We sell toys and hobby goods through chain stores, and our range lacks a flying camera product for ages 14 and up.
Please design a toy quadcopter with its hand-held radio controller.

1. Volume is 50,000 sets a year. Works cost is at most €15 a set, without packaging.
2. To fit the shelf box, the aircraft stays within 330 x 330 mm and 100 mm high, ready to fly. The controller stays within 170 x 120 x 65 mm.
3. The aircraft weighs at most 140 g, and the controller at most 180 g with its cells.
4. It flies 0.13 hours (8 minutes) on one charge, at 3.7 V and about 13 W in hover. Full thrust is at least 1.3 times the weight.
5. The battery comes out for charging on our USB lead, which fits a BT2.0 connector.
6. Radio reach is 30 m. The motors stop if the link is lost or a rotor jams.
7. It takes pictures ahead and slightly downward, onto a microSD card that comes out without tools.
8. It survives a 15 N sideways knock at its highest point or on a rotor hub, and a level landing at ten times its weight. The controller takes a 50 N thumb press.
9. The blades are fenced on their outer side against bumps into furniture.
10. Battery and cell covers open only with a tool, and their screws stay attached.
11. Customers can change propellers and guards. Our repair desk can change a motor without soldering.
12. The pilot can tell nose from tail in the air. The look should recall large camera aircraft.
13. Use is indoors and outdoors in calm, dry weather. The controller runs on household cells.

We run moulding, stamping, die casting, printing, circuit assembly and packing lines, with a tool room. Regular suppliers cover turned and headed parts, springs, rubber, foam, motors, batteries, cables and fasteners.

---

**What has to be lifted, and what hits it**

I budget 262 g for the set: 102 g for the aircraft and 160 g for the controller. Adding up the aircraft's pieces gives nearer 122 g, so I size lift and landing for that. Each rotor then carries about 30 g in hover. A landing at ten times the weight is 0.122 x 9.81 x 10 = 12 N, or 6 N on each of two legs.

**1. Large, slow propellers**

- Ideal hover power at a given thrust falls in proportion to propeller diameter. A 55 mm propeller straight on a small motor would need 125/55 = 2.3 times the power of a 125 mm one, and would use up the flight time.
- I take 125 mm propellers on a 148 mm square, which leaves 23 mm between neighbouring tips. With guards the plan is about 298 mm square.
- A 145 mm propeller with the same gaps would come to about 338 mm, over the limit.

**2. Brushed motors with one gear stage**

- The cost aim decides the motor. A brushless motor needs a bridge of six switches per rotor, where a brushed one needs a single switch and a flywheel diode.
- Hover is estimated at 3.3 mN m and 5,000 rpm per rotor. A 7 x 20 mm coreless motor gives 0.7 mN m at 1 A, so it can't drive the propeller directly.
- An 11-tooth pinion on a 62-tooth wheel gives 5.64:1. At 90% efficiency that is 0.7 x 5.64 x 0.9 = 3.6 mN m continuous. At 1.5 A and 1 mN m it is 5.1 mN m.
- Full thrust is estimated at 46 g a rotor at 6,200 rpm: 4 x 46 / 122 = 1.5 times the weight.

**3. One carrier holds each drive's centres**

- Motor socket and rotor bearings sit in a single acetal moulding, so the 10.95 mm gear centre distance doesn't depend on how the shells close. Acetal hardly swells in damp air.
- Two bronze bushes guide a 2 mm stainless shaft. Lift runs from the propeller screw through a nylon sleeve and a 1 mm cross pin into the shaft, whose head pushes the wheel's hub against the lower bush.
- A 15 N knock at the top of the propeller's hub acts 20.3 mm above the upper bush: 15 x 20.3 / 0.785 = 388 MPa in the shaft. At the cross hole, 2 mm below the end that the sleeve bears on, it is 31 x 2 / 0.21 = 295 MPa. The shaft must be ordered in hard-drawn wire, which yields at about 700 MPa; soft 304 yields near 210.

**4. Arms in one piece with the hull**

- Separate arms would add four mouldings and four joints that set the rotor positions. Instead, two ABS half shells include hull, arms and pods, with 1 mm walls.
- Twelve screws from below close them, and lugs in the lower shell pilot the upper one.

**5. Parts that get hit are polypropylene**

- Propellers, guards, legs and feet bend where ABS would crack.
- Each guard is an arc of 138 degrees on three struts. These deepen toward the hub, where a push on the arc bends them most.
- Each leg has one strut, 6.5 x 3.6 mm. At 6 N and a 23.3 mm lever it sees 6 x 23.3 / 10.8 = 13 MPa; polypropylene yields at about 30. The legs hold the camera 23 mm off the ground.
- With the legs unclipped, the aircraft stands on its four feet, which also close the gear rooms.

**6. A mast for looks only**

- The look of a large camera aircraft comes from a hollow stem with a mushroom cap. It carries nothing.
- The 100 mm height is shared between legs and mast, and the total is 88 mm.
- A 15 N knock at the cap's top gives 15 x 22 / 14.5 = 23 MPa at the stem's foot, and ABS yields at about 40. A thicker patch inside the dome spreads the load.

**7. Battery, wiring and jams**

- One 500 mAh cell holds 0.5 x 3.7 = 1.85 Wh, or 8.5 minutes at 13 W.
- The cell lies in a belly bay behind a door. The door's captive screw runs in a brass insert, because it is opened for every charge. The BT2.0 pair is on flying leads and is parted outside the hatch.
- A stalled motor would draw 3.7 / 0.67 = 5.5 A. The board measures each motor's current, limits it to 1.8 A, and stops all four after half a second at that limit.
- Four of the eleven plugs on the flight board are for the motors. They cost more than soldered leads. I accept that, so that a motor can be changed without soldering.
- Motor and lamp leads run along the arms, clipped between lugs and the screw bosses.
- Front lamps are blue and rear ones green, with a white lamp in the nose.

**8. A camera box under the nose**

- The camera looks 15 degrees down. Its push-push card socket opens rearward, with a notch for a fingertip.
- Only one three-wire lead enters the hull.

**9. A controller around four AAA cells**

- AA cells weigh about 23 g against 11.5 g. Four would bring the controller to 206 g, over its limit.
- One circuit board carries two stick units and all the switches, so the keys need no wiring.
- The throttle is held by friction, and the other three axes spring back to centre.
- The cell cover has two captive screws.

**Making**

- Shells, covers, mast, camera box, keys and stick caps: injection moulded ABS. Walls are mostly 1 mm in the aircraft and 1.6 mm in the controller shells. The shells' outer sides have draft along the opening direction.
- Lenses: clear polycarbonate from polished cavities.
- Carriers and wheels: acetal. Pinions and sleeves: nylon. Each gear's teeth and bore are formed in the same mould half, so that they run true.
- Propellers, guards, legs and feet: injection moulded polypropylene. In the feet, the core meets the cavity in the windows, which saves side slides.
- Rotor shafts: headed from wire, knurled and cross-drilled.
- Circuit boards: etched and placed.
- Bought: motors, bushes, battery, AAA cells, leads, camera module, stick units, switches, connectors, contacts, pins, lamps, memory card, foam pad, door insert, 35 tapping screws and 3 captive screws.

**Assembly**

1. Press pinions, bushes and motors. Press each wheel onto its shaft, pass it up through the bushes, and pin the sleeve on.
2. Melt the door's insert into the lower shell and stick in the battery's foam pad. Screw the closed camera underneath, with its plug up through the belly.
3. Lay in lenses, lamps and switch, then the four drives and the flight board. Plug in every lead from above.
4. Screw the mast to the upper shell and cement its cap. Close the hull, then fit feet, guards, propellers and legs.
5. Connect the battery outside the hatch, lay it in and close the door.
6. Drop the keys into the controller's top, screw in the board, plug in the cell leads and close the back. Load the cells and screw on their cover.

**Service**

A propeller takes one screw. A guard takes one more, once its propeller is off. For a motor, take off the propellers and the twelve hull screws, lift the upper shell and unplug the leads.

**Check against the brief**

1. Cost: not costed, so €15 isn't shown. Bought parts and works time at 50,000 sets a year must be priced before release. Brushed motors, single-piece shells and tapping screws serve it.
2. Size: met. The aircraft is about 298 x 298 x 88 mm (limit 330 x 330 x 100) and the controller about 152 x 104 x 56 mm (limit 170 x 120 x 65).
3. Mass: met for the aircraft, at 102 to 122 g of 140 g. The controller's 160 g is only a budget, so its pieces must be added up too and kept within 180 g.
4. Flight time, hover power and thrust: 8.5 minutes, 13 W and 1.5 times the weight are estimates, to be tested. Eight minutes takes 94% of the cell's charge, so a larger cell is needed if it gives less at 3.5 A.
5. Battery removal and connector: met.
6. Reach and motor stops: to be tested. The aerials are quarter-wave wires.
7. Camera and card: met by layout. Picture quality is to be tested.
8. Loads: hard-drawn shaft, mast stem and leg strut hold by the sums above. The mast's screw and cemented cap, nylon sleeve, carrier, dome and leg sockets are to be tested. So is the controller, where a press in the middle reaches the circuit board through two posts.
9. Fence: missed so far, strength to be tested. I estimate that a level push of 4.4 N brings a guard to the blades, so a harder bump folds it in. That is the price of light struts. Toward its ends the arc also lies just below the blade tips, so it keeps off a wall there, but not a thin shelf edge. Before release the arc must come up to the height of the blade tips over its whole length, and the struts must be stiff enough to hold it off the blades in a bump at flying speed, a force still to be worked out and tested. The model doesn't have these changes yet: it still has the low arc ends and the light struts. Stiffer struts add mass, and only half a minute of flight time is spare.
10. Covers: met, with three captive screws.
11. Repair: met.
12. Nose and tail: told by lamp colour. Whether blue and green can be read in daylight has to be tried, with brighter lamps if not. The look is for you to judge.
13. Use: household cells, met. Flying outdoors in calm, dry weather is to be tested. The gear rooms are vented, so sand can get in. Before release the feet need a wall or mesh between their openings and the gears.

design.py (build123d, millimetres) builds the pieces and their assembly, and ends with product, the parts list, where each made piece names the folder of its shop programs. Its other words: bodies: what moves as one, the first standing still; joins: how the copies of a body hold; joints: a tree, each at 0 in the pose drawn; couples: gears, screws, belts and cables; followers: pushed along until they touch; cables: drawn only; order: each copy with the way it comes from, and how far; show: about six seconds of the product at work; yearly: how many are made in a year; spec: the ratings, loads, sizes and flows of such a product; drives: what moves each axis; balances: it walks, flies, swims or balances; tolerances: datums, sizes and fits that matter, by piece. Part 1 of 3:

FILE: design.py
import math
from functools import cache
from itertools import accumulate

from build123d import *


# ---- Moulding and screws
DRAFT = 1
FINE_DRAFT = 0.6  # ribs, bosses and bores
TIGHT, RIB_FIT, SLIP = 0.05, 0.09, 0.2  # on the diameter: a press fit, one on ribs or flats, a slip fit
SMALL_SCREW, SCREW, PAD_SCREW = 1.4, 1.7, 2.2
PILOT = {SMALL_SCREW: 1.1, SCREW: 1.3, PAD_SCREW: 1.7}
CLEAR = {SMALL_SCREW: 1.6, SCREW: 2.0, PAD_SCREW: 2.5}

# ---- Aircraft: z = 0 is the seam of its shells, the nose points to -y
SEAM_HEIGHT = 44.5
WALL = 1.0
ROTOR_PITCH = 148
ARM_ANGLES = (-45, -135, 135, 45)  # front left, front right, rear right, rear left
BLADE_ANGLES = (41, -31, 35, -48)
BOSS_D = 3.6

HULL = [(0, -57, 0, -42, 0, -26), (10, -56.6, 7.5, -40.5, 3.5, -24.6), (17.5, -55, 13.5, -38.5, 6.5, -23.4), (21.5, -50, 17.5, -35.5, 8.5, -22.4), (25.3, -42, 22, -31, 10.5, -21), (27.3, -28, 26.3, -22, 12.5, -18.5),
        (27.7, -10, 27.5, -10, 13, -15.5), (27, 12, 25, 0, 11.5, -13), (24, 34, 19, 6, 8.5, -11.5), (18, 49, 12.5, 8.5, 5.5, -10.8), (9, 54, 6, 9.5, 2.7, -10.5), (0, 55, 0, 9.7, 0, -10.4)]
BELLY_FLAT = [(0, -35), (6, -34.8), (10, -34), (12.5, -32), (14, -29), (16, -21), (17, -8), (17, 12), (17, 33), (14.5, 44), (7, 47), (0, 47.5)]
DOME_H, BELLY = 19.6, -13.5
RIDGE = 0.35  # slope in plan of the crease along the bonnet
CHEEK, CHEEK_LEANS = ((17.9, -54.7), (25.1, -42.6)), (10, -18)  # a flat on each side of the nose: its line in the seam, and its lean above and below
HULL_LUGS, LUG_H, LUG_T = [(24, 26.55, -7), (23.5, 25.95, 10)], 1.2, 0.9  # lugs that pilot the upper shell: inner x, outer x, y

# Arm and pod, half their outline from root to tip; y points outward from the rotor axis
ARM = [(0, -88), (7, -86), (10.3, -78), (10.2, -66), (8.5, -52), (7, -38), (6.3, -27), (7.2, -18.5), (10.3, -11), (12.8, -5), (13.6, 0.5), (12.2, 6.8), (8.6, 13.5), (4.4, 19.6), (0, 21.7)]
POD_TOP, POD_BOTTOM = 4.3, -4.5
POD_TOP_ROUND, POD_BOTTOM_ROUND = 3.3, 1.5
POD_FLOOR, POD_CEILING = POD_BOTTOM + WALL, POD_TOP - WALL
TOWER_TOP, TOWER_D, DUCT_Y, DUCT_D = 15.2, 10.8, -15.2, 7.4
TOWER_SLOT_W, TOWER_SLOT_Z = 4, 9.2
VENT_YS, VENT_X, VENT_SIZE = (-5, -3, -1), 10.4, (2.2, 1)
POD_SCREW_YS = (14.2, -20)
ROOT_SCREW_Y, ROOT_SEAT, ROOT_BOSS_TOP, ROOT_BOSS_D = -59, -2.4, -0.2, 5.6
SPIGOT_DEPTH = 0.8
ARM_LUG = (4.25, 8.2, ROOT_SCREW_Y)  # it also clips the leads against the boss
PIP_D, PIP_H, ARM_PIP_Y = 1.2, 0.35, -24.7  # one pip under the arms and blades that turn anticlockwise, two under the others
OPENING_D, PILOT_LIP_D, PILOT_LIP_H = 20.4, 22.5, 1.2

# Rotor drive
MODULE, WHEEL_TEETH, PINION_TEETH, SHIFT, BACKLASH = 0.3, 62, 11, 0.3, 0.09
MOTOR_Y = -MODULE * (WHEEL_TEETH + PINION_TEETH) / 2
MOTOR_D, MOTOR_L, MOTOR_SHAFT_D, MOTOR_SHAFT_L, MOTOR_FACE = 7, 20, 1, 4, -8.3
MOTOR_LIFT, MOTOR_RIBS, SHAFT_HOLE_D, MOTOR_LEAD_D = 0.3, 6, 3.2, 0.8
MOTOR_RPM, ROTOR_RPM = 48000, 7600
MESH_Z, WHEEL_W, PINION_W, PINION_HUB_D = -10.5, 1.8, 2, 2.4  # the pinion's teeth end well above the foot's floor
PINION_TOP, PINION_END = MOTOR_FACE - 0.85, MOTOR_FACE - MOTOR_SHAFT_L
WHEEL_WEB, WHEEL_RIM_D, WHEEL_HUB_D, WHEEL_HOLE_D, WHEEL_HOLE_CIRCLE = 0.9, 15.6, 4, 3.6, 4.9
SHAFT_D, SHAFT_HEAD_D, SHAFT_HEAD_H, SHAFT_BOTTOM, SHAFT_TOP, SHAFT_POINT = 2, 3, 0.6, -11.6, 18.5, (0.25, 0.5)
WHEEL_BORE, WHEEL_BORE_BAND = SHAFT_D - TIGHT, 0.035  # the band is each way
CROSS_PIN, PIN_Z, PIN_HOLE_D, PIN_FIT, SLEEVE_PLAY = (1, 3), SHAFT_TOP - 2, 1.05, 0.01, 0.06
BUSH_D, BUSH_L, BUSH_BOTTOM, BUSH_TOP, END_PLAY = 4, 2.5, -6.6, 8.7, 0.15  # the play at each end
TUBE_D, SOCKET_D, SOCKET_TOP, SOCKET_FLOOR = 6, 9.1, 2.9, 0.8
CARRIER_PILOT_H, CARRIER_CUP_D, CARRIER_CUP_TOP = 1.2, 5.4, 0
RING_D, RING_H, CARRIER_EAR_D, CARRIER_EAR_H, CARRIER_PARTING, TUBE_WAIST = 22.8, 2, 4, 1.2, POD_FLOOR + 0.5, 1
COLLAR_D, COLLAR_TOP, SPIGOT_D, SPIGOT_TOP, FLAT_X, FLAT_FROM = 4.4, 12.5, 3.5, 25.4, 1.25, 22.4

# Propeller; blade rows: radius, leading edge y, trailing edge y, drop of the trailing edge, thickness
HUB_TOP, HUB_D, HUB_CROWN_D, HUB_SEAT, BLADE_Z = 29, 5.2, 7, 26.6, 28.1
BLADE = [(2.2, 1.9, -1.9, 0.8, 2.1), (6, 2.4, -3.6, 1.6, 2), (11, 2.6, -9.5, 4.2, 1.5), (16, 2.6, -16.5, 6.8, 1.2), (21, 2.6, -19.5, 7.7, 1.1), (27, 2.6, -18.8, 7.1, 1),
         (34, 2.5, -16.9, 6.1, 1), (41, 2.4, -14.8, 5.1, 0.9), (48, 2.3, -12.7, 4.1, 0.9), (55, 2.2, -10.6, 3.2, 0.8), (62, 2, -8.4, 2.4, 0.8)]
BLADE_EDGE, CAMBER = 0.7, 0.04

# Guard
GUARD_R, GUARD_Z, GUARD_SPAN, GUARD_CORNER, GUARD_TILT = 75, 18.5, 69, 6, 6
KNEE_R, KNEE_Z, STRUT_Z = 59, 7, 6.6
STRUT, BAND, BAR_FULLNESS = (1.05, 1.65), (0.95, 2.1), 1.12  # half width, half height; the diagonals of the section against an ellipse's
STRUT_ROOT = 2.15  # half height: the struts deepen by 1 toward the hub, so that a push of 4 N on the band leaves them clear of the blades
GUARD_HUB_R, GUARD_HUB_TOP, GUARD_PLATE, GUARD_BACK = 8.8, 9, 1.2, -5.1
GUARD_SCREW_Y, GUARD_PEG_X, GUARD_PEG_D = 5.7, 6, 1.6

# Foot with its gear cup
FOOT_TIP, FOOT_ROOT, FOOT_TIP_R, FOOT_ROOT_R, CUP_R, FOOT_WALL = -28, -13, 2.6, 8, 12.4, 0.9
WINDOW_BOTTOM, WINDOW_WIDEST, WINDOW_SPRING, WINDOW_TOP, WINDOW_ANGLES = -25.7, -20.2, -17.5, -15.6, (58, 69)
BULGE_R, FOOT_EAR_D, FOOT_EAR_ZS = 5.8, 3.8, (-8, -6)

# Lamps under the arms
LAMP_Y, LAMP_LENS, LAMP_LENS_DROP, LAMP_FLANGE, LAMP_PEG_Y = -38.5, (22, 6.2), 2.8, (30, 8), 12.8
LAMP_BOARD, LAMP_POST_Y, LAMP_PAD, LAMP_PEG_HOLE_D = (6.4, 30, 0.8), 5, (1.1, -8.6), 1.5
LENS_WALL = 1.15
LAMP_BOARD_Z = POD_FLOOR + LENS_WALL

# Nose strip, half its front outline
NOSE_STRIP = [(0, 0), (17.5, 0), (17.5, 2.8), (14.8, 4.9), (12, 4.9), (5, 3.2), (0, 3.2)]
NOSE_FRONT, NOSE_BACK, NOSE_SWEEP, NOSE_LED_Z, NOSE_FLANGE_DROP = -57.2, -54, 1.7, 1, 1.6
NOSE_LED_Y = NOSE_BACK + 5.3

# Mast
MAST_Y, MAST_FLARE_D, MAST_SEAT, MAST_PEG, MAST_PEG_H = 3, 9.5, 21.8, 3, 1.2
MAST_D, MAST_NECK, CAP_D, CAP_H = (5.6, 4), 37.1, 18.3, 6.7
CAP_WIDEST = MAST_NECK + 2.8
MAST_SCREW_SEAT, MAST_PILOT_TOP, MAST_TOP = MAST_SEAT - 1.2, MAST_SEAT + 7.6, MAST_NECK + 4.8  # the stem is screwed on a square pilot and cemented into the cap
MAST_PAD_Z, MAST_PAD_TILT, MAST_PAD_D = 17.1, 6, 44  # a flat that thickens the dome under the mast and runs out into its curve

# Legs; the strut's middle line as x, z
LEG_PATH = [(19.5, -14.6), (23.2, -16), (27.5, -19.3), (31.5, -23.3), (35, -27.6), (38.2, -32.3), (40.8, -37.4), (42.6, -42.8)]
LEG_SECTION, LEG_PEG, LEG_PEG_H = (6.5, 3.6), (3.7, 5.6), 10
LEG_XS, LEG_SOCKET_TOP = (-LEG_PATH[0][0], LEG_PATH[0][0]), BELLY + 8
LEG_PRONG, LEG_FORK, LEG_BARB, LEG_KEY = 1.8, BELLY + 2.5, 0.45, (0.9, 1.6, 2.2)
RUNNER_X, RUNNER_L, RUNNER_W, RUNNER_H, RUNNER_KICK = 42.8, 78, 5, 3.2, 1

# Battery bay, flight board and switch
BATTERY, BATTERY_Y = (25, 42.5, 7.5), 19.25  # a 752540 pouch with its protection board; the bay leaves 2 in length, and 10% to swell
BAY_W, BAY_FRONT, BAY_ROOF_FRONT, BAY_REAR, BAY_TOP = 26.2, -10, -4.7, 41, -4.5
DOOR_SCREW_Y, DOOR_TAB_X, DOOR_FRONT, DOOR_W, BELLY_BOSS_TOP = 44.4, 8, BAY_FRONT + 0.1, BAY_W + 2.4, BELLY + 6.5
BOARD, BOARD_Z = (40, 38, 1), 0.5
BOARD_HOLES = [(x, y) for x in (-15.6, 15.6) for y in (-16, 16)]
POWER_PADS, POWER_PAD_HOLE_D, POWER_PLUG_Y = [(-4.75, -6.4), (-2.25, -6.4)], 1.1, -5.2
SWITCH, SWITCH_Y, SWITCH_TRAVEL, SWITCH_PITCH = (8.5, 3.7, 3.5), 49.8, 2, 2.5
DOOR_SCREW, INSERT_D, INSERT_L, FOAM = 1.6, 2.6, 3, (15, 20, 2)
# A captive screw's neck turns in a hole narrower than its thread, and the thread draws back into a pocket: length, thread's length, neck, hole
DOOR_CAPTIVE, COVER_CAPTIVE = (6, 2.5, 1.1, 1.3), (11, 4.8, 1.5, 1.8)
DOOR_SEAT = BELLY - DOOR_CAPTIVE[0] + DOOR_CAPTIVE[1]
HULL_RIB_YS = (-44, 6, 26)

# Camera
CAMERA_W, CAMERA_L, CAMERA_Y, CAMERA_BOTTOM, CAMERA_SPLIT, CAMERA_TILT = 22, 22, -22.5, -19.6, -16.5, 15
CAMERA_SCREWS = [(x, CAMERA_Y) for x in (-8.6, 8.6)]
CAMERA_FRONT, CAMERA_LEAD_AT, CAMERA_LEAD_SLOT, FIN_X = CAMERA_Y - CAMERA_L / 2, (0, -27.2), (6, 3.4), 6
CAMERA_PEGS, CAMERA_PEG_D, CAMERA_PILOT, CARD_NOTCH = [(s * 8.6, CAMERA_Y + s * 8.4) for s in (-1, 1)], 1.3, [size + 2.6 for size in CAMERA_LEAD_SLOT], (9, 3.4)
CARD = (11, 15, 0.8)  # microSD
CARD_SLOT_W, LENS_NOTCH_W, CAMERA_WALL = CARD[0] + 0.6, 3.6, 1.1

# ---- Controller: z = 0 is the seam at its far edge, the grips point to -y
PAD_AT, PAD_TURN = (112, -205), 15
PAD_WALL, DECK, PAD_BOTTOM = 1.6, 10, -32
# Half its outline from the near edge round to the far one: rim x, y; deck x, y; inset of the flat underside
PAD = [(0, -18, 0, -11, 6.5), (15, -19.2, 13, -10.5, 7), (28, -23, 24, -8, 8), (41, -32, 33, -4.5, 10), (53, -42.5, 39, -2, 10), (63, -50.5, 43, 0, 7), (71, -49.5, 46, 2, 7), (75.3, -39, 49, 4.5, 9),
       (75.3, -24, 51.5, 8, 11), (71.3, -3, 53.5, 14, 13), (66.2, 18, 54, 22, 12), (61.5, 35, 52.5, 32, 10), (56, 45, 49, 39.5, 8), (46, 50.3, 43, 43, 7), (35, 50.3, 35, 43, 6), (26, 47.5, 26.5, 41, 6),
       (15, 45.2, 15, 39.5, 5), (0, 44.5, 0, 39, 5)]
PAD_SHOULDER = 3.5
DROOP_ANGLE, DROOP_FROM, DROOP = 30, 22, 0.007  # the grips curve down along this direction
GRIP_PANEL = ([(60, 17), (67.5, -4), (70.8, -22), (70.3, -37), (66, -45)], [(49.5, -29), (55, -21), (58, -5), (59, 17)])
SIDE_PANEL = [(-4, 5), (-44, 5), (-40.5, -27), (-7, -25)]  # y, z
PANEL_RISE, SIDE_PANEL_RISE = 0.6, 0.45
STICKS, CROSS_AT, PAD_LED_AT = [(-44, 27), (21.5, 2)], (-21.5, 2), (0, -0.5)
WELL_R, WELL_TOP, WELL_OPENING_R, CROSS_COLLAR_TOP = 15.3, 11.2, 11.6, 12.6
STICK_PIVOT, STICK_DOME_R, STICK_NECK_D, THUMB_D, THUMB_TOP, STICK_TILT, STICK_SKIRT = 3, 12.5, 8, 18, 24, 25, 9
CROSS_R, CROSS_TOP, CROSS_ARM, CROSS_REACH = 12.1, 13.4, 7.5, 8
DIAMOND_AT, DIAMOND_R = (44, 27), 11.3
FACE_KEYS = [(DIAMOND_AT[0] + x * DIAMOND_R, DIAMOND_AT[1] + y * DIAMOND_R) for x, y in ((0, 1), (-1, 0), (1, 0), (0, -1))]
POWER_KEY, TRIM_KEYS = (0, 26), [(-15.5, 26), (15.5, 26)]
FACE_KEY_D, POWER_KEY_D, TRIM_KEY_D, KEY_PLAY, BEZEL, BEZEL_TOP = 10.4, 15, 7, 0.2, 2.3, 10.6
SHOULDER_EDGE, SHOULDER_H, SHOULDER_SWITCH_AT = [(33, 52.7), (45, 52.3), (55, 47.7)], 4.4, (44, 43.8)
KEY_FLANGE, KEY_UNDER, CROSS_FLANGE_R, CROSS_UNDER, THUMB_WIDEST = 0.7, 7.3, CROSS_R + 1.5, 9.2, THUMB_TOP - 1.7

# Inside of the controller
PAD_BOARD_TOP, PAD_BOARD_T = -3, 1.6
PAD_BOARD = [(44, -11), (62, 8), (61.5, 20), (58, 36), (49, 47), (31, 47), (23, 41)]
PAD_POSTS = [(s * x, y) for s in (-1, 1) for x, y in ((32, 42), (46, 3))]
PAD_BOARD_SCREWS, GRIP_POSTS, GRIP_JOINT = [(0, 11), (0, 37.5)], [(-62, -30), (62, -30)], -14
PAD_POST_D, PAD_BOSS_D, PAD_SEAT_T = 4.5, 7.2, 1.8
TACT_H, TACT_BUTTON_D, TACT_TRAVEL, LATCH_TRAVEL, SIDE_TACT_REACH = 9.5, 3.5, 0.25, 1.5, 3.4
TACT_BODY, LATCH_BODY, SIDE_TACT_BODY = (6, 3.5), (5.8, 5.8), (6, 3.5, 7)
KEY_LIFT, OVERTRAVEL, STICK_LEVER, STICK_FLATS = 0.4, 0.3, 13.9, 5
CROSS_PIN_D, CROSS_PIN_HOLE_D, CROSS_FLOAT = 1.15, 1.5, 0.1
CELL_D, CELL_L, CELL_PITCH, CELLS_Y, CELL_Z = 10.3, 44.3, 11.4, 14, -25.2  # AAA
CELL_YS = [CELLS_Y + (k - 1.5) * CELL_PITCH for k in range(4)]
CELL_BAY, CELL_ROOF, COVER_T, COVER_SCREW_X = (50, 45), -19.8, 1.4, 30.4
COVER_SCREWS = [(-COVER_SCREW_X, CELLS_Y), (COVER_SCREW_X, CELLS_Y)]
COVER_EAR_D, COVER_EAR_H, COVER_POST_TOP = 6.8, 2, PAD_BOTTOM + COVER_T + 12.6
CONTACT_T, CONTACT_H, CONTACT_PIP = 0.4, 10, 1.3  # the pip reaches a cell with the shortest cap of IEC 60086-2 R03, 0.8
LANCE, LANCE_END = (2.4, 0.55), 2.4  # width, rise; its end above the contact's middle


# ---- Features that many pieces share
def lean(height, angle=FINE_DRAFT):
    return abs(height) * math.tan(math.radians(angle))


def post(d, root, tip, mode=Mode.ADD, angle=FINE_DRAFT):
    """A drafted round along z, d across at its tip and wider at its root: a boss, or a cored hole."""
    radii = (d / 2 + lean(tip - root, angle), d / 2)
    with Locations((0, 0, (root + tip) / 2)):
        return Cone(*(radii if root < tip else radii[::-1]), abs(tip - root), mode=mode)


def peg(d, root, tip, lead=0.3):
    """A drafted round with a lead-in at its tip."""
    r, back = d / 2, math.copysign(lead, root - tip)
    return turned([(0, root), (r + lean(tip - root), root), (r + lean(lead), tip + back), (r - lead, tip), (0, tip)])


def lead_in(d, mouth, inward, lead=0.3):
    """The chamfer at the mouth of a hole that runs up (1) or down (-1) from there."""
    return turned([(0, mouth), (d / 2 + lead, mouth), (d / 2 - 0.1, mouth + inward * (lead + 0.1)), (0, mouth + inward * (lead + 0.1))], Mode.SUBTRACT)


def bore(d, start, end, mode=Mode.SUBTRACT):
    with Locations((0, 0, (start + end) / 2)):
        return Cylinder(d / 2, abs(end - start), mode=mode)


def slab(width, length, start, end, mode=Mode.ADD):
    with Locations((0, 0, (start + end) / 2)):
        return Box(width, length, abs(end - start), mode=mode)


def rib(width, length, root, tip, mode=Mode.ADD):
    """A drafted block along z, width by length at its tip."""
    more = 2 * lean(tip - root)
    ends = [Wire.make_rect(width + m, length + m, Plane.XY.offset(z)) for z, m in ((root, more), (tip, 0))]
    return add(Solid.make_loft(ends, ruled=True), mode=mode)


def turned(profile, mode=Mode.ADD):
    """A body of revolution about z through (r, z); a third number rounds that corner."""
    face = Face(Wire.make_polygon([(p[0], 0, p[1]) for p in profile]))
    for r, z, radius in (p for p in profile if len(p) == 3):
        face = face.fillet_2d(radius, [face.vertices().sort_by_distance((r, 0, z))[0]])
    return add(Solid.revolve(face, 360, Axis.Z), mode=mode)


def pip(at, root, face):
    """A dot that stands down from a face."""
    with Locations(at):
        post(PIP_D, root, face - PIP_H, angle=5)


def mirrored(half):
    return [*half, *((-x, y) for x, y in reversed(half) if x)]


def inset(half, depth):
    """Half an outline, moved inward by one depth or by one for each point."""
    loop = [(-half[1][0], half[1][1]), *half, (-half[-2][0], half[-2][1])]
    depths = depth if isinstance(depth, list) else [depth] * len(half)
    moved = []
    for a, b, c, d in zip(loop, loop[1:], loop[2:], depths):
        way = ((Vector(b) - Vector(a)).normalized() + (Vector(c) - Vector(b)).normalized()).normalized()
        moved.append((b[0] - d * way.Y, b[1] + d * way.X))
    return moved


def skin(rim, shoulder, crown, height, wall=0, full=0.6, ridge=0, level=None):
    """The right half of a domed surface, from its rim over its shoulder to a flat crown; with wall, its inside."""
    knots = [0, *accumulate(math.dist(a, b) ** 0.75 for a, b in zip(rim, rim[1:]))]
    rim, shoulder, crown = inset(rim, wall), inset(shoulder, 0.6 * wall), inset(crown, 0.3 * wall)
    side, top = inset(rim, lean(full * height, 2.5)), height - math.copysign(wall, height)
    curves = []
    for points, crease in ((rim, 0), (side, 0), (shoulder, ridge), (crown, ridge)):
        first, last = points[1][0] / knots[1], -points[-2][0] / (knots[-1] - knots[-2])
        curve = Edge.make_spline(points, [(first, first * crease, 0), (last, 0, 0)], parameters=knots, scale=False).geom_adaptor()
        curves.append([Vector(curve.Value(a + (b - a) * k / 3)) for a, b in zip(knots, knots[1:]) for k in range(3)] + [Vector(points[-1])])
    grid = []
    for t in (k / 8 for k in range(9)):
        weights = ((1 - t) ** 3, 3 * t * (1 - t) ** 2, 3 * t * t * (1 - t), t ** 3)
        rise = weights[1] * full + weights[2] + weights[3]
        plan = [sum((p * w for p, w in zip(row, weights)), Vector()) for row in zip(*curves)]
        grid.append([(p.X, p.Y, top * rise + (level(p.X, p.Y, rise) if level else 0)) for p in plan])
    return Face.make_surface_from_array_of_points(grid, tol=0.02, min_deg=3, max_deg=5)


def borders(face):
    """Rim and crown of such a surface."""
    return sorted((e for e in face.edges() if (e @ 0.5).X > 0.1), key=lambda e: -e.length)


def whole(faces, *flat_edges):
    """A solid from the faces of its right half and the edges of its flat faces."""
    flats = [Face(Wire([edge, edge.mirror(Plane.YZ)])) for edge in flat_edges]
    return Solid(Shell([*faces, *(face.mirror(Plane.YZ) for face in faces), *flats])).fix()


def closed(face, base=None):
    """The solid under a domed surface; base carries a curved rim on to that level."""
    rim, crown = borders(face)
    if base is None:
        return whole([face], rim, crown)
    foot = Edge.make_spline([(*tuple(rim @ (k / 48))[:2], base) for k in range(49)])
    return whole([face, Face.make_surface_from_curves(rim, foot)], foot, crown)


def hollow(outer, inner):
    """A half shell between two domed surfaces."""
    (rim, crown), (inner_rim, ceiling) = borders(outer), borders(inner)
    return whole([outer, inner, Face.make_surface_from_curves(rim, inner_rim)], crown, ceiling)


def polar(r, angle):
    return r * math.cos(math.radians(angle)), r * math.sin(math.radians(angle))


PODS = [Location((*polar(ROTOR_PITCH / math.sqrt(2), a), 0), (0, 0, a - 90)) for a in ARM_ANGLES]


def on_pods(*spots):
    return Locations(*(pod * Pos(*spot) for pod in PODS for spot in spots or [(0, 0)]))


# ---- Skin of the aircraft; wall = 0 gives the outside
def cheeked(body, wall, angle):
    front, rear = (Vector(p) for p in CHEEK)
    normal = (rear - front).normalized().rotate(Axis.Z, -90) * polar(1, angle)[0] + Vector(0, 0, polar(1, angle)[1])
    beyond = Solid.make_cylinder(20, 5, Plane((front + rear) / 2 - normal * wall, z_dir=normal))
    return body.cut(beyond, beyond.mirror(Plane.YZ))


@cache
def dome(wall=0):
    return cheeked(closed(skin(*([row[k:k + 2] for row in HULL] for k in (0, 2, 4)), DOME_H, wall, 0.6, RIDGE)), wall, CHEEK_LEANS[0])


@cache
def belly(wall=0):
    rim = [row[:2] for row in HULL]
    shoulder = [(0.55 * x + 0.45 * u, 0.55 * y + 0.45 * v) for (x, y), (u, v) in zip(rim, BELLY_FLAT)]
    return cheeked(closed(skin(rim, shoulder, BELLY_FLAT, BELLY, wall, 0.5)), wall, CHEEK_LEANS[1])


@cache
def arm(height, rounding, wall=0):
    return closed(skin(ARM, inset(ARM, 0.45 * rounding), inset(ARM, rounding + 0.3 * wall), height, wall))


@cache
def tower(wall=0):
    with BuildPart() as cap:
        with BuildSketch(Plane.XY.offset(POD_CEILING - 1)) as plan:
            big, small = TOWER_D / 2 - wall, DUCT_D / 2 - wall
            slope = math.degrees(math.asin((big - small) / (MOTOR_Y - DUCT_Y)))
            (a, b), (c, d) = polar(big, -slope), polar(small, -slope)
            with BuildLine():
                ThreePointArc((a, MOTOR_Y + b), (0, MOTOR_Y + big), (-a, MOTOR_Y + b))
                Line((-a, MOTOR_Y + b), (-c, DUCT_Y + d))
                ThreePointArc((-c, DUCT_Y + d), (0, DUCT_Y - small), (c, DUCT_Y + d))
                Line((c, DUCT_Y + d), (a, MOTOR_Y + b))
            make_face()
        extrude(amount=TOWER_TOP - wall - POD_CEILING + 1, dir=(0, 0, 1), taper=DRAFT)
        fillet(cap.edges().group_by(Axis.Z)[-1], 1.4 - wall)
    return cap.part


def upper_skin(wall=0):
    with BuildPart() as limb:
        add([arm(POD_TOP, POD_TOP_ROUND, wall), tower(wall)])
    with BuildPart() as body:
        add([dome(wall), *(pod * limb.part for pod in PODS)])
    return body.part


@cache
def lower_skin(wall=0):
    with BuildPart() as body:
        add([belly(wall), *(pod * arm(POD_BOTTOM, POD_BOTTOM_ROUND, wall) for pod in PODS)])
    return body.part


# ---- Skin of the controller
def droop(x, y):
    along = abs(x) * math.sin(math.radians(DROOP_ANGLE)) - y * math.cos(math.radians(DROOP_ANGLE))
    return -DROOP * max(0, along - DROOP_FROM) ** 2


@cache
def pad_face(wall=0):
    rim = [row[:2] for row in PAD]
    return skin(rim, inset(rim, PAD_SHOULDER), [row[2:4] for row in PAD], DECK, wall, level=lambda x, y, rise: droop(x, y))


@cache
def pad_back(wall=0):
    rim, depths = [row[:2] for row in PAD], [row[4] for row in PAD]
    return skin(rim, inset(rim, [0.25 * d for d in depths]), inset(rim, depths), PAD_BOTTOM, wall, level=lambda x, y, rise: droop(x, y) * (1 - rise))


# ---- Aircraft: shells
def nose_y(x, front):
    return front + NOSE_SWEEP * (x / NOSE_STRIP[1][0]) ** 2


def nose_window(play=0.1):
    half = [(x + play * bool(x), z + play if z else -1) for x, z in NOSE_STRIP]
    return Solid.extrude(Face(Wire.make_polygon([(x, NOSE_FRONT - 3, z) for x, z in mirrored(half)])), (0, 9, 0))


def switch_notch():
    return Pos(0, SWITCH_Y + 6.5, 0) * Solid.make_box(SWITCH_TRAVEL + 3, 5, 2.2, Plane((-SWITCH_TRAVEL / 2 - 1.5, -2.5, -1.1)))


def tower_slots():
    """A slot in each tower, toward the rotor, that airs the motor."""
    with BuildPart() as slots:
        with on_pods((0, MOTOR_Y + MOTOR_D / 2 + 1.4)):
            rib(TOWER_SLOT_W, 3, TOWER_TOP + 1, TOWER_SLOT_Z)
    return slots.part.solids()


def mast_pilot(play, mode):
    """The square pilot that keeps the mast from turning; with play, its seat."""
    ends = [Wire.make_rect(size + play, size + play, Plane.XY.offset(z)) for z, size in ((MAST_SEAT, MAST_PEG), (MAST_SEAT + MAST_PEG_H + 2 * play, MAST_PEG - 0.1))]
    return add(Solid.make_loft([end.fillet_2d(0.6, end.vertices()) for end in ends], ruled=True), mode=mode)


def mast_pad():
    """The pad inside the dome that spreads a knock on the mast."""
    with BuildPart() as pad:
        with Locations(Location((0, MAST_Y, MAST_PAD_Z), (-MAST_PAD_TILT, 0, 0))):
            bore(MAST_PAD_D, 0, 2 * WALL, Mode.ADD)
        add(dome(WALL / 2), mode=Mode.INTERSECT)
    return pad.part


def make_upper_shell():
    roof, carrier_top = POD_TOP - WALL / 2, POD_FLOOR + CARRIER_EAR_H
    with BuildPart() as shell:
        add(upper_skin())
        with Locations((0, MAST_Y)):
            turned([(0, MAST_SEAT - 5), (MAST_FLARE_D / 2 + 1.3, MAST_SEAT - 5), (MAST_FLARE_D / 2 - 0.5, MAST_SEAT - 2.6), (MAST_D[0] / 2 + 0.1, MAST_SEAT), (0, MAST_SEAT)])
            mast_pilot(0, Mode.ADD)
        add(upper_skin(WALL), mode=Mode.SUBTRACT)
        add(mast_pad())
        with Locations((0, MAST_Y)):
            post(BOSS_D, MAST_SEAT - 5.5, MAST_SCREW_SEAT, Mode.SUBTRACT, 22)
            bore(CLEAR[SCREW], MAST_SCREW_SEAT, MAST_SEAT + MAST_PEG_H)
        # Stops over the motors, bosses, lamp posts and the rib over the switch
        with on_pods(*((s * MOTOR_D / 2, MOTOR_Y) for s in (-1, 1))):
            rib(2.2, WALL, TOWER_TOP - WALL / 2, MOTOR_FACE + MOTOR_L + MOTOR_LIFT)
        with on_pods(*((0, y) for y in POD_SCREW_YS)):
            post(BOSS_D - 0.2, roof, carrier_top)
        with on_pods((0, ROOT_SCREW_Y)):
            peg(BOSS_D, roof, ROOT_BOSS_TOP - SPIGOT_DEPTH)
        with on_pods((0, GUARD_SCREW_Y + 0.1)):
            post(3, roof, POD_FLOOR + RING_H + 0.4)
        with on_pods(*((0, LAMP_Y + s * LAMP_POST_Y) for s in (-1, 1))):
            rib(2, WALL, roof, LAMP_BOARD_Z + LAMP_BOARD[2])
        add(rib_in(dome(WALL / 2), (0, SWITCH_Y + 2), (4, WALL), DOME_H, SWITCH[1] / 2 + 0.1))
        with on_pods(*((0, y) for y in (*POD_SCREW_YS, ROOT_SCREW_Y))):
            bore(PILOT[SCREW], carrier_top - 1, POD_CEILING - 0.1)
        with on_pods((0, GUARD_SCREW_Y)):
            bore(PILOT[SMALL_SCREW], POD_BOTTOM, POD_TOP + 1)
        with on_pods():
            bore(TUBE_D + 0.2, 0, POD_TOP + 1)
            lead_in(TUBE_D + 0.2, POD_CEILING, 1, 0.4)
        with on_pods((-GUARD_PEG_X, 0), (GUARD_PEG_X, 0)):
            bore(GUARD_PEG_D + 0.15, 0, POD_TOP + 1)
        with on_pods(*((s * VENT_X, y) for s in (-1, 1) for y in VENT_YS)):
            slab(*VENT_SIZE, 0, POD_TOP + 1, Mode.SUBTRACT)
        add([nose_window(), switch_notch(), *tower_slots()], mode=Mode.SUBTRACT)
    return shell.part


def rib_in(body, at, size, root, tip):
    """A drafted rib that ends within the wall of a skin."""
    with BuildPart() as web:
        with Locations(at):
            rib(*size, root, tip)
        add(body, mode=Mode.INTERSECT)
    return web.part


def bay(wall):
    """The battery bay, wall outside its room."""
    with BuildPart() as room:
        front, rear = BAY_ROOF_FRONT - (0 if wall else 0.5), BAY_REAR + wall
        with Locations((0, (front + rear) / 2)):
            rib(BAY_W + 2 * wall, rear - front, BELLY + (0.5 if wall else -1), BAY_TOP + wall)
    return room.part


def lugs(place, inner, outer, y):
    """A rib from each wall of the lower shell, whose top stands just inside the upper one's rim."""
    parts = []
    for s in (-1, 1):
        with BuildPart() as web:
            with Locations(place * Pos(s * (inner + 3), y)):
                rib(6, LUG_T, BELLY, -0.2)
            add(lower_skin(WALL / 2), mode=Mode.INTERSECT)
        side = [(inner, -0.2), (outer, -0.2), (outer - 0.05, 0.3), (outer - 0.6, LUG_H), (inner + 0.5, LUG_H), (inner, 0.3)]
        parts += [web.part, place * Solid.extrude(Face(Wire.make_polygon([(s * x, y - LUG_T / 2, z) for x, z in side])), (0, LUG_T, 0))]
    return parts


def leg_key(x, play=0):
    """The key on the inner side of the peg at x, so that a leg goes in one way round only."""
    reach, width, high = LEG_KEY
    with BuildPart() as block:
        with Locations((x - math.copysign(LEG_PEG[0] / 2, x), 0)):
            slab(2 * (reach + play), width + 2 * play, BELLY - play, BELLY + high + play)
    return block.part


def make_lower_shell():
    floor, half_wall = BELLY + WALL / 2, belly(WALL / 2)
    pod_floor, switch_side = POD_BOTTOM + WALL / 2, SWITCH[0] / 2 + 0.1 + WALL / 2
    with BuildPart() as shell:
        add(lower_skin())
        add(lower_skin(WALL), mode=Mode.SUBTRACT)
        # Ribs, switch pocket and stops for lens and lamp
        add([rib_in(half_wall, (0, HULL_RIB_YS[0]), (60, WALL * 0.9), BELLY, -8),
             *(rib_in(half_wall, (s * 22, y), (16, WALL * 0.9), BELLY, -7) for s in (-1, 1) for y in HULL_RIB_YS[1:]),
             *(rib_in(half_wall, (s * 9, nose_y(9, NOSE_BACK) + 2.1), (WALL, 4), BELLY, -0.2) for s in (-1, 1))])
        add([rib_in(half_wall, (0, NOSE_LED_Y + y), size, BELLY, -0.2) for y, size in ((0.75, (4.2, WALL + 0.1)), (3, (WALL, 4)))])
        with Locations((0, NOSE_LED_Y + 0.75)):  # the nose lamp's legs lie on it
            rib(4, WALL, -0.2, NOSE_LED_Z - 0.3)
        add([rib_in(half_wall, (s * switch_side, SWITCH_Y + 2.5), (WALL, 6), BELLY, -0.2) for s in (-1, 1)])
        add(rib_in(half_wall, (0, SWITCH_Y - 0.6), (2 * switch_side + 1.6, WALL), BELLY, -0.8))
        add(rib_in(half_wall, (0, SWITCH_Y + 3), (WALL, 7), BELLY, -SWITCH[1] / 2))
        add([*(part for lug in HULL_LUGS for part in lugs(Location(), *lug)), *(part for pod in PODS for part in lugs(pod, *ARM_LUG))])
        # Battery bay, posts and sockets
        add(bay(WALL))
        with Locations(*BOARD_HOLES):
            post(BOSS_D, floor, BOARD_Z)
        with Locations(*CAMERA_SCREWS):
            post(BOSS_D, floor, BELLY_BOSS_TOP)
        with Locations((0, DOOR_SCREW_Y)):
            post(2 * INSERT_D + 0.2, floor, BELLY + INSERT_L + WALL)
        with Locations(*((x - math.copysign(LEG_PEG[0] / 2 + WALL, x), 0) for x in LEG_XS)):
            rib(2 * LEG_KEY[0] + SLIP, LEG_KEY[1] + SLIP + 2 * WALL, floor, BELLY + LEG_KEY[2] + WALL + 0.1)
        with Locations(*((x, 0) for x in LEG_XS)):
            rib(LEG_PEG[0] + 2 * WALL, LEG_PEG[1] + 2 * WALL, BELLY + 0.9, LEG_SOCKET_TOP)
            rib(LEG_PEG[0] + 2 * WALL + 0.1, LEG_PEG[1] + 2 * WALL + 0.1, BELLY + 0.9, BELLY)
            rib(LEG_PEG[0], LEG_PEG[1], BELLY - 1, LEG_SOCKET_TOP + 0.5, Mode.SUBTRACT)
            with Locations((0, 0, BELLY)):
                add(Solid.make_loft([Wire.make_rect(LEG_PEG[0] + m, LEG_PEG[1] + m, Plane.XY.offset(z)) for z, m in ((-0.4, 1.4), (0.3, 0))], ruled=True), mode=Mode.SUBTRACT)
        add([bay(0), *(leg_key(x, SLIP / 2) for x in LEG_XS)], mode=Mode.SUBTRACT)
        with Locations((0, (BAY_FRONT + BAY_ROOF_FRONT + 1) / 2)):
            slab(BAY_W, BAY_ROOF_FRONT + 1 - BAY_FRONT, BELLY - 1, BELLY + WALL + 0.5, Mode.SUBTRACT)
        with Locations(*((s * (BAY_W / 2 - 0.7), BAY_ROOF_FRONT + 0.7) for s in (-1, 1))):  # stops for the battery
            rib(2.6, WALL, BAY_TOP + 0.5, BELLY + 2)
        with Locations(*BOARD_HOLES):
            bore(PILOT[SCREW], BOARD_Z - 5, BOARD_Z + 1)
        with Locations(*CAMERA_SCREWS):
            post(PILOT[SCREW] - 0.05, BELLY - 0.5, BELLY_BOSS_TOP + 0.5, Mode.SUBTRACT)
        with Locations((0, DOOR_SCREW_Y)):
            bore(INSERT_D - TIGHT, BELLY - 0.5, BELLY + INSERT_L)
            bore(CLEAR[SCREW], BELLY, BELLY_BOSS_TOP)
        with Locations(CAMERA_LEAD_AT):
            slab(*(size + SLIP for size in CAMERA_PILOT), BELLY - 1, BELLY + 2, Mode.SUBTRACT)
        # Arms and pods
        with on_pods((0, ROOT_SCREW_Y)):
            post(ROOT_BOSS_D, pod_floor, ROOT_BOSS_TOP)
            bore(BOSS_D + 0.2, ROOT_BOSS_TOP - SPIGOT_DEPTH, 1)
            bore(BOSS_D, POD_BOTTOM - 1, ROOT_SEAT)
        with on_pods():
            peg(PILOT_LIP_D - 0.05, pod_floor, POD_BOTTOM - PILOT_LIP_H)
            bore(OPENING_D, POD_BOTTOM - 2, POD_FLOOR + 0.5)
        with on_pods((0, MOTOR_Y)):
            bore(SOCKET_D + 0.4, POD_BOTTOM - 2, POD_FLOOR + 0.5)
        with on_pods(*((0, y) for y in (*POD_SCREW_YS, ROOT_SCREW_Y))):
            bore(CLEAR[SCREW], POD_BOTTOM - 1, 0)
        with BuildSketch(*(Plane(pod * Location((0, LAMP_Y, POD_BOTTOM - 1), (0, 0, 90))) for pod in PODS)):
            SlotOverall(LAMP_LENS[0] + 0.2, LAMP_LENS[1] + 0.2)
        extrude(amount=WALL + 1.5, mode=Mode.SUBTRACT)
        for pod, xs in zip(PODS, [(-PIP_D, PIP_D), (0,)] * 2):
            for x in xs:
                pip((pod * Pos(x, ARM_PIP_Y)).position, pod_floor, POD_BOTTOM)
        add(switch_notch(), mode=Mode.SUBTRACT)
    return shell.part


def make_battery_door():
    front, rear = DOOR_FRONT, DOOR_SCREW_Y + 3
    with BuildPart() as door:
        with BuildSketch(Plane.XY.offset(BELLY - WALL)) as plate:
            Polygon(*mirrored([(DOOR_W / 2, front), (DOOR_W / 2, BAY_REAR + 1.5), (4, rear)]), align=None)
            fillet(plate.vertices(), 1.5)
        extrude(amount=WALL)
        with Locations((-DOOR_TAB_X, front + WALL / 2), (DOOR_TAB_X, front + WALL / 2)):
            slab(4, WALL, BELLY, BELLY + 2 * WALL + SLIP)
            with Locations((0, -1.25)):
                slab(4, 1.5, BELLY + WALL + SLIP, BELLY + 2 * WALL + SLIP)
        with Locations(*((s * (BAY_W - WALL - 0.3) / 2, BAY_FRONT + 3.4) for s in (-1, 1))):
            slab(WALL, 4, BELLY, BELLY + 1.5)
        with Locations((0, DOOR_SCREW_Y)):
            post(CLEAR[SCREW] + 2 * WALL, BELLY - WALL, DOOR_SEAT)
            bore(CLEAR[SCREW], DOOR_SEAT + 0.9, BELLY)
            bore(DOOR_CAPTIVE[3], DOOR_SEAT, BELLY)
    return door.part


def make_nose_lens():
    edge, drop = NOSE_STRIP[1][0], NOSE_FLANGE_DROP
    with BuildPart() as lens:
        with BuildSketch(Plane.XZ.offset(-NOSE_BACK - 3)):
            Polygon(*mirrored(NOSE_STRIP), align=None)
        extrude(amount=8)
        with BuildSketch(Plane.XY.offset(-1)):
            with BuildLine():
                front = ThreePointArc(*((x, nose_y(x, NOSE_FRONT)) for x in (-edge - 1, 0, edge + 1)))
                back = ThreePointArc(*((x, nose_y(x, NOSE_BACK - 0.8)) for x in (-edge - 1, 0, edge + 1)))
                Line(front @ 0, back @ 0)
                Line(front @ 1, back @ 1)
            make_face()
        extrude(amount=8, dir=(0, 0, 1), mode=Mode.INTERSECT)
        with BuildSketch(Plane.XZ.offset(-NOSE_FRONT + 1)):  # grooves that part the two lamps from the middle bar
            with Locations((-NOSE_STRIP[5][0], 2), (NOSE_STRIP[5][0], 2)):
                Rectangle(1, 6)
        extrude(amount=-1.5, mode=Mode.SUBTRACT)
        # Flange behind the lower shell's rim and the lamp's socket
        with BuildSketch(Plane.XY.offset(-drop)):
            with BuildLine():
                front = ThreePointArc(*((x, nose_y(x, NOSE_BACK - 1.3)) for x in (-12, 0, 12)))
                back = ThreePointArc(*((x, nose_y(x, NOSE_BACK)) for x in (-12, 0, 12)))
                Line(front @ 0, back @ 0)
                Line(front @ 1, back @ 1)
            make_face()
        extrude(amount=drop + 1, dir=(0, 0, 1))
        with Locations(Location((0, NOSE_BACK, NOSE_LED_Z), (-90, 0, 0))):
            post(5.1, -0.9, 4.3)
            post(3 + SLIP / 2, 4.4, 0, Mode.SUBTRACT, 0.5)
    return lens.part


def make_lamp_lens():
    (length, width), floor = LAMP_LENS, POD_BOTTOM - LAMP_LENS_DROP + LENS_WALL
    with BuildPart() as lens:
        with BuildSketch(Plane.XY.offset(POD_FLOOR)):
            RectangleRounded(*LAMP_FLANGE[::-1], 2.5)
        extrude(amount=LENS_WALL)
        with BuildSketch(Plane.XY.offset(POD_FLOOR)):
            SlotOverall(length, width, rotation=90)
        extrude(amount=-WALL - LAMP_LENS_DROP, taper=DRAFT)
        fillet(lens.edges().group_by(Axis.Z)[0], 2.2)
        with BuildSketch(Plane.XY.offset(LAMP_BOARD_Z)):
            SlotOverall(length - 2 * LENS_WALL, width - 2 * LENS_WALL, rotation=90)
        extrude(amount=-WALL - LAMP_LENS_DROP, taper=DRAFT, mode=Mode.SUBTRACT)
        fillet(lens.edges().filter_by_position(Axis.Z, floor - 0.01, floor + 0.01), 1.1)
        with Locations((0, -LAMP_PEG_Y), (0, LAMP_PEG_Y)):
            peg(LAMP_PEG_HOLE_D - 0.2, LAMP_BOARD_Z, LAMP_BOARD_Z + 1.3)
    return lens.part


def make_mast():
    r = MAST_D[1] / 2
    with BuildPart() as mast:
        turned([(0, MAST_SEAT), (MAST_D[0] / 2, MAST_SEAT), (r, MAST_NECK), (r - 0.05, MAST_TOP - 0.3), (r - 0.3, MAST_TOP), (0, MAST_TOP)])
        mast_pilot(SLIP / 2, Mode.SUBTRACT)
        post(PILOT[SCREW] - 0.05, MAST_SEAT, MAST_PILOT_TOP, Mode.SUBTRACT)
        post(1.8, MAST_TOP, MAST_PILOT_TOP, Mode.SUBTRACT)
    return mast.part


def make_mast_cap():
    r, low, top = CAP_D / 2, MAST_NECK, MAST_NECK + CAP_H
    with BuildPart() as cap:
        with BuildSketch(Plane.XZ):
            with BuildLine():
                Spline((0, top), (r * 0.65, top - 0.75), (r, CAP_WIDEST), tangents=((1, 0), (0.03, -1)))
                Spline((r, CAP_WIDEST), (r - 2.4, low), tangents=((-0.03, -1), (-1, -0.35)))
                Polyline((r - 2.4, low), (r - 2.9, low), (r - 3, top - 2.6), (0, top - 1.4), (0, top))  # hollow underneath
            make_face()
        revolve()
        post(MAST_D[1] + 2.2, top - 1, MAST_NECK)
        post(MAST_D[1] - 0.03, MAST_NECK, MAST_TOP, Mode.SUBTRACT)
        lead_in(MAST_D[1] + 0.07, MAST_NECK, 1)
    return cap.part


def make_leg():
    top, low = LEG_PATH[0], -SEAM_HEIGHT + RUNNER_H / 2
    path = Edge.make_spline([(x, 0, z) for x, z in LEG_PATH])
    with BuildPart() as leg:
        for t in (k / 9 for k in range(10)):
            with BuildSketch(Plane(path @ (0.03 + 0.96 * t), x_dir=(0, 1, 0), z_dir=path % (0.03 + 0.96 * t))):
                SlotOverall(*LEG_SECTION)
        loft()
        split(bisect_by=Plane.XY.offset(BELLY - 0.1), keep=Keep.BOTTOM)
        with BuildSketch(Plane.YZ.offset(RUNNER_X)):
            with BuildLine():
                end = RUNNER_L / 2 - RUNNER_H / 2
                FilletPolyline((-end, low + RUNNER_KICK), (-end + 9, low), (end - 9, low), (end, low + RUNNER_KICK), radius=30)
                offset(amount=RUNNER_H / 2)
            make_face()
        extrude(amount=RUNNER_W / 2, both=True, taper=DRAFT)
        # Shoulder and forked peg, whose barbs snap over the socket's end and let go at a firm pull
        wide, side, tip = LEG_PEG[0] - SLIP / 2, (LEG_PEG[1] - SLIP / 2) / 2, BELLY + LEG_PEG_H
        crest = LEG_PEG[1] / 2 + LEG_BARB
        with Locations((top[0], 0)):
            slab(LEG_PEG[0] + 2 * WALL, LEG_PEG[1] + 2 * WALL, BELLY - 2.8, BELLY)
        with BuildSketch(Plane.YZ.offset(top[0])):
            Polygon(*mirrored([(side + 0.1, BELLY), (side, LEG_SOCKET_TOP), (crest, LEG_SOCKET_TOP + 0.45), (crest, LEG_SOCKET_TOP + 0.65), (side - 0.2, tip)]), align=None)
            with Locations((0, tip)):
                SlotOverall(2 * (tip - LEG_FORK), 2 * (side - LEG_PRONG), rotation=90, mode=Mode.SUBTRACT)
        extrude(amount=wide / 2, both=True)
        add(leg_key(top[0]))
    return leg.part


# ---- Aircraft: pods
def foot_outside(inward=0.0):
    """Foot, gear cup and the bulge under the motor; with inward, the room inside them."""
    top, floor = POD_BOTTOM + inward, FOOT_ROOT + inward
    with BuildPart() as foot:
        turned([(0, FOOT_TIP + inward), (FOOT_TIP_R - 0.7 * inward, FOOT_TIP + inward, 2.6 - inward), (FOOT_ROOT_R - 0.7 * inward, floor),
                (CUP_R - 0.3 - inward, floor, 3.7 - inward), (CUP_R - inward, top), (0, top)])
        with Locations((0, MOTOR_Y)):
            turned([(0, floor + 0.3), (BULGE_R - 2.6 - 0.6 * inward, floor + 0.3), (BULGE_R - 0.1 - inward, MOTOR_FACE - 1.3 + 0.3 * inward, 2 - inward), (BULGE_R - inward, top), (0, top)])
    return foot.part


def foot_window(x):
    """A window's outline at that distance from the axis, from which it fans out."""
    # Its sides stand upright under the arch, for the shut-off
    low, high = (x * math.tan(math.radians(angle / 2)) for angle in WINDOW_ANGLES)
    side = [(0, WINDOW_BOTTOM), (0.9 * low, WINDOW_BOTTOM), (low, WINDOW_BOTTOM + 1.1), (high, WINDOW_WIDEST), (high, WINDOW_SPRING), (0.85 * high, WINDOW_TOP), (0, WINDOW_TOP)]
    right, left = ([(x, s * y, z) for y, z in side] for s in (1, -1))
    return Wire([*(Edge.make_bezier(*half[k:k + 3]) for half in (right, left) for k in (0, 4)), *(Edge.make_line(*half[k:k + 2]) for half in (right, left) for k in (2, 3))])


def make_foot():
    with BuildPart() as foot:
        add(foot_outside())
        for y, seat in zip(POD_SCREW_YS, FOOT_EAR_ZS):
            with Locations((0, y)):
                post(FOOT_EAR_D, POD_BOTTOM, seat)
            with Locations((0, y - math.copysign(2, y))):
                rib(2, 3.4, POD_BOTTOM, seat + 0.3)
        add(foot_outside(FOOT_WALL), mode=Mode.SUBTRACT)
        with Locations(*((0, y) for y in POD_SCREW_YS)):
            bore(CLEAR[SCREW], FOOT_EAR_ZS[0] - 0.5, POD_BOTTOM)
        with Locations((0, MOTOR_Y)):  # room for the motor's shaft, and a vent
            bore(SHAFT_HOLE_D, FOOT_ROOT - 1, FOOT_ROOT + 2)
        with PolarLocations(0, 4):
            add(Solid.make_loft([foot_window(x) for x in (1.5, FOOT_ROOT_R)], ruled=True), mode=Mode.SUBTRACT)
    return foot.part

def make_carrier():
    base, socket_end = POD_FLOOR, MOTOR_FACE - SOCKET_FLOOR
    with BuildPart() as carrier:
        with BuildSketch(Plane.XY.offset(base)):
            Circle(RING_D / 2)
            Circle(OPENING_D / 2, mode=Mode.SUBTRACT)
            Rectangle(OPENING_D + 1, WALL)
            Rectangle(WALL, OPENING_D + 1)
        extrude(amount=RING_H)
        with BuildSketch(Plane.XY.offset(base)):
            for y in POD_SCREW_YS:
                with Locations((0, y - math.copysign(1.4 if y > 0 else 2.6, y))):
                    SlotCenterToCenter(2.8 if y > 0 else 5.2, CARRIER_EAR_D, rotation=90)
            Circle(OPENING_D / 2, mode=Mode.SUBTRACT)
        extrude(amount=CARRIER_EAR_H)
        with BuildSketch(*(Plane.XZ.rotated((0, 0, angle)) for angle in (0, 90, 180))):  # three spokes reach down into the pod's opening and centre it
            end = (OPENING_D - SLIP / 2) / 2
            Polygon((0, base), (end, base), (end, base - CARRIER_PILOT_H + 0.5), (end - 0.5, base - CARRIER_PILOT_H), (0, base - CARRIER_PILOT_H), align=None)
        extrude(amount=WALL / 2, both=True)
        with Locations((0, MOTOR_Y / 2)):  # a stouter web holds the gears' centres
            slab(1.6 * WALL, -MOTOR_Y / 2, base - CARRIER_PILOT_H, CARRIER_CUP_TOP - 0.2)
        with Locations((0, POD_SCREW_YS[1])):  # a cup leads the upper shell's boss in, and keeps the motor's leads from under it
            post(CARRIER_CUP_D, base, CARRIER_CUP_TOP)
            bore(BOSS_D + 0.1, base + CARRIER_EAR_H, CARRIER_CUP_TOP)
            lead_in(BOSS_D + 0.1, CARRIER_CUP_TOP, -1)
        top, low = BUSH_TOP - 0.1, BUSH_BOTTOM + 0.1
        turned([(0, low), (TUBE_D / 2, low), (TUBE_D / 2 + 0.05, CARRIER_PARTING), (TUBE_D / 2 - 0.1, top - 0.5), (TUBE_D / 2 - 0.35, top), (0, top)])
        with Locations((0, MOTOR_Y)):
            turned([(0, socket_end), (SOCKET_D / 2 - 0.05, socket_end), (SOCKET_D / 2, CARRIER_PARTING), (SOCKET_D / 2 - 0.07, SOCKET_TOP), (0, SOCKET_TOP)])
            free, crest = (MOTOR_D + SLIP / 2) / 2, (MOTOR_D - RIB_FIT) / 2
            turned([(0, socket_end), (2.3, socket_end), (2.3, MOTOR_FACE), (free, MOTOR_FACE), (free + 0.1, SOCKET_TOP), (0, SOCKET_TOP)], Mode.SUBTRACT)
            with PolarLocations(0, MOTOR_RIBS):  # crush ribs grip the motor
                add(Solid.extrude(Face(Wire.make_polygon([(r, -0.4, z) for r, z in ((crest, MOTOR_FACE), (free + 0.3, MOTOR_FACE), (free + 0.3, SOCKET_TOP - 0.3), (free + 0.1, SOCKET_TOP - 0.3), (crest, SOCKET_TOP - 1.3))])), (0, 0.8, 0)))
        seat = (BUSH_D - TIGHT) / 2
        turned([(0, low), (seat + 0.25, low), (seat, low + 0.3), (seat, BUSH_BOTTOM + BUSH_L), (1.4, BUSH_BOTTOM + BUSH_L), (1.3, TUBE_WAIST), (1.4, BUSH_TOP - BUSH_L),
                (seat, BUSH_TOP - BUSH_L), (seat, top - 0.3), (seat + 0.2, top), (0, top)], Mode.SUBTRACT)
        with Locations(*((0, y) for y in POD_SCREW_YS)):
            bore(CLEAR[SCREW], base, base + RING_H)
    return carrier.part


def teeth(count, shift):
    """A spur gear's outline, 20 degree involute, with a tooth on +x."""
    pressure, pitch = math.radians(20), MODULE * count / 2
    base, tip, root = pitch * math.cos(pressure), pitch + MODULE * (0.92 + shift), pitch - MODULE * (1.25 - shift)
    involute = lambda r: math.tan(math.acos(min(1, base / r))) - math.acos(min(1, base / r))
    thick = MODULE * (math.pi / 2 + 2 * shift * math.tan(pressure)) - BACKLASH / 2
    half = lambda r: math.degrees(thick / (2 * pitch) + involute(pitch) - involute(r))
    start, edges = max(base, root), []
    for middle in (360 * k / count for k in range(count)):
        at = lambda r, side, turn=0: polar(r, middle + turn + side * half(r))
        for side in (-1, 1):
            edges.append(Edge.make_three_point_arc(*(at(r, side) for r in (start, (start + tip) / 2, tip))))
            if root < start:
                edges.append(Edge.make_line(at(root, side), at(start, side)))
        edges += [Edge.make_line(at(tip, -1), at(tip, 1)), Edge.make_line(at(root, 1), at(root, -1, 360 / count))]
    return Face(Wire(edges))


def make_wheel():
    low = MESH_Z - WHEEL_W / 2
    with BuildPart() as wheel:
        extrude(Pos(0, 0, low) * teeth(WHEEL_TEETH, -SHIFT), WHEEL_W, dir=(0, 0, 1))
        bore(WHEEL_RIM_D, low + WHEEL_WEB, low + WHEEL_W)
        turned([(0, SHAFT_BOTTOM), (WHEEL_HUB_D / 2, SHAFT_BOTTOM), (WHEEL_HUB_D / 2, low), (WHEEL_HUB_D / 2 - 0.25, BUSH_BOTTOM - END_PLAY), (0, BUSH_BOTTOM - END_PLAY)])
        with PolarLocations(WHEEL_HOLE_CIRCLE, 6):
            bore(WHEEL_HOLE_D, low, low + WHEEL_W)
        bore(WHEEL_BORE, SHAFT_BOTTOM, BUSH_BOTTOM)  # the shaft's point leads it in
    return wheel.part


def make_pinion():  # its hub ends flush with the motor's shaft, so that a flat anvil stops the press
    low, flats = PINION_TOP - PINION_W, MOTOR_SHAFT_D - RIB_FIT
    with BuildPart() as pinion:
        extrude(Pos(0, 0, low) * teeth(PINION_TEETH, SHIFT), PINION_W, dir=(0, 0, 1))
        post(PINION_HUB_D, low, PINION_END)
        with BuildSketch(Plane.XY.offset(PINION_END)):  # four flats crush on the motor's shaft and flow into the corners, so that the hub isn't stretched
            RectangleRounded(flats, flats, 0.1)
        extrude(amount=PINION_TOP - PINION_END, mode=Mode.SUBTRACT)
        lead_in(MOTOR_SHAFT_D, PINION_TOP, -1, 0.2)
    return pinion.part


def make_rotor_shaft():  # knurled under the wheel, and cross-drilled for the sleeve's pin
    r, head = SHAFT_D / 2, SHAFT_BOTTOM - SHAFT_HEAD_H
    with BuildPart() as shaft:
        turned([(0, head), (SHAFT_HEAD_D / 2, head, 0.2), (SHAFT_HEAD_D / 2, SHAFT_BOTTOM), (r, SHAFT_BOTTOM), (r, SHAFT_TOP - SHAFT_POINT[1]), (r - SHAFT_POINT[0], SHAFT_TOP), (0, SHAFT_TOP)])
        with Locations((0, 0, PIN_Z)):
            pin_along(Axis.X, PIN_HOLE_D, SHAFT_D + 1, Mode.SUBTRACT)
    return shaft.part


def spigot(play, mode):
    """The sleeve's spigot with its driving flat; with play, the propeller's bore."""
    with BuildPart() as stub:
        peg(SPIGOT_D - 0.25 + 2 * play, COLLAR_TOP, SPIGOT_TOP)
        with Locations((FLAT_X + play + 1, 0)):
            slab(2, SPIGOT_D + 1, FLAT_FROM + 4 * play, SPIGOT_TOP, Mode.SUBTRACT)
    return add(stub.part, mode=mode)


def make_sleeve():  # it stops on the shaft's end, which sets the end play; a cross pin, shut in by the propeller's hub, carries lift and torque
    low = BUSH_TOP + END_PLAY
    with BuildPart() as sleeve:
        post(COLLAR_D - 0.1, COLLAR_TOP, low)
        spigot(0, Mode.ADD)
        bore(SHAFT_D + SLEEVE_PLAY, low, SHAFT_TOP)
        lead_in(SHAFT_D + SLEEVE_PLAY, low, 1)
        bore(PILOT[SMALL_SCREW], SHAFT_TOP, SPIGOT_TOP)
        with Locations((0, 0, PIN_Z)):
            pin_along(Axis.X, CROSS_PIN[0] - PIN_FIT, COLLAR_D, Mode.SUBTRACT)
    return sleeve.part


def camber_line(row):
    """Trailing edge, middle and leading edge of a blade's section, as y, z."""
    _, lead, trail, drop, _ = row
    return (trail, BLADE_Z - drop), ((lead + trail) / 2, BLADE_Z - drop / 2 + CAMBER * (lead - trail)), (lead, BLADE_Z)


def blade_pips(row, hand):
    _, (y, z), _ = camber_line(row)
    for s in (-1, 1):
        pip((s * row[0], s * hand * y), z, z - row[4] / 2)


def make_propeller_ccw():
    sections = []
    for row in BLADE:
        edge = max(BLADE_EDGE, row[4] - 0.8)
        half = (edge / 2, row[4] / 2, edge / 2)
        upper, lower = ([(row[0], y, z + s * h) for (y, z), h in zip(camber_line(row), half)] for s in (1, -1))
        sections.append(Wire([Edge.make_three_point_arc(*upper), Edge.make_line(upper[2], lower[2]), Edge.make_three_point_arc(*lower[::-1]), Edge.make_line(lower[0], upper[0])]))
    low = COLLAR_TOP + 0.1
    with BuildPart() as propeller:
        turned([(0, low), (HUB_D / 2 - 0.1, low), (HUB_D / 2 + 0.05, HUB_SEAT - 1.2), (HUB_CROWN_D / 2, HUB_SEAT + 0.5), (HUB_CROWN_D / 2 + 0.02, BLADE_Z), (HUB_CROWN_D / 2 - 0.05, HUB_TOP, 0.4), (0, HUB_TOP)])
        with PolarLocations(0, 2):
            add(Solid.make_loft(sections))
        blade_pips(BLADE[2], 1)
        spigot(0.06, Mode.SUBTRACT)  # the flat carries the torque, so that the screw, which locks in the thread it forms, takes only the lift
        bore(CLEAR[SMALL_SCREW], SPIGOT_TOP, HUB_TOP)
        post(3.4, HUB_TOP, HUB_SEAT, Mode.SUBTRACT, 5)
    return propeller.part


def make_propeller_cw():
    with BuildPart() as propeller:
        add(make_propeller_ccw())
        mirror(about=Plane.XZ, mode=Mode.REPLACE)
        blade_pips(BLADE[3], -1)
    return propeller.part


GUARD_LEAN = Pos(0, 0, STRUT_Z) * Rot(GUARD_TILT, 0, 0) * Pos(0, 0, -STRUT_Z)
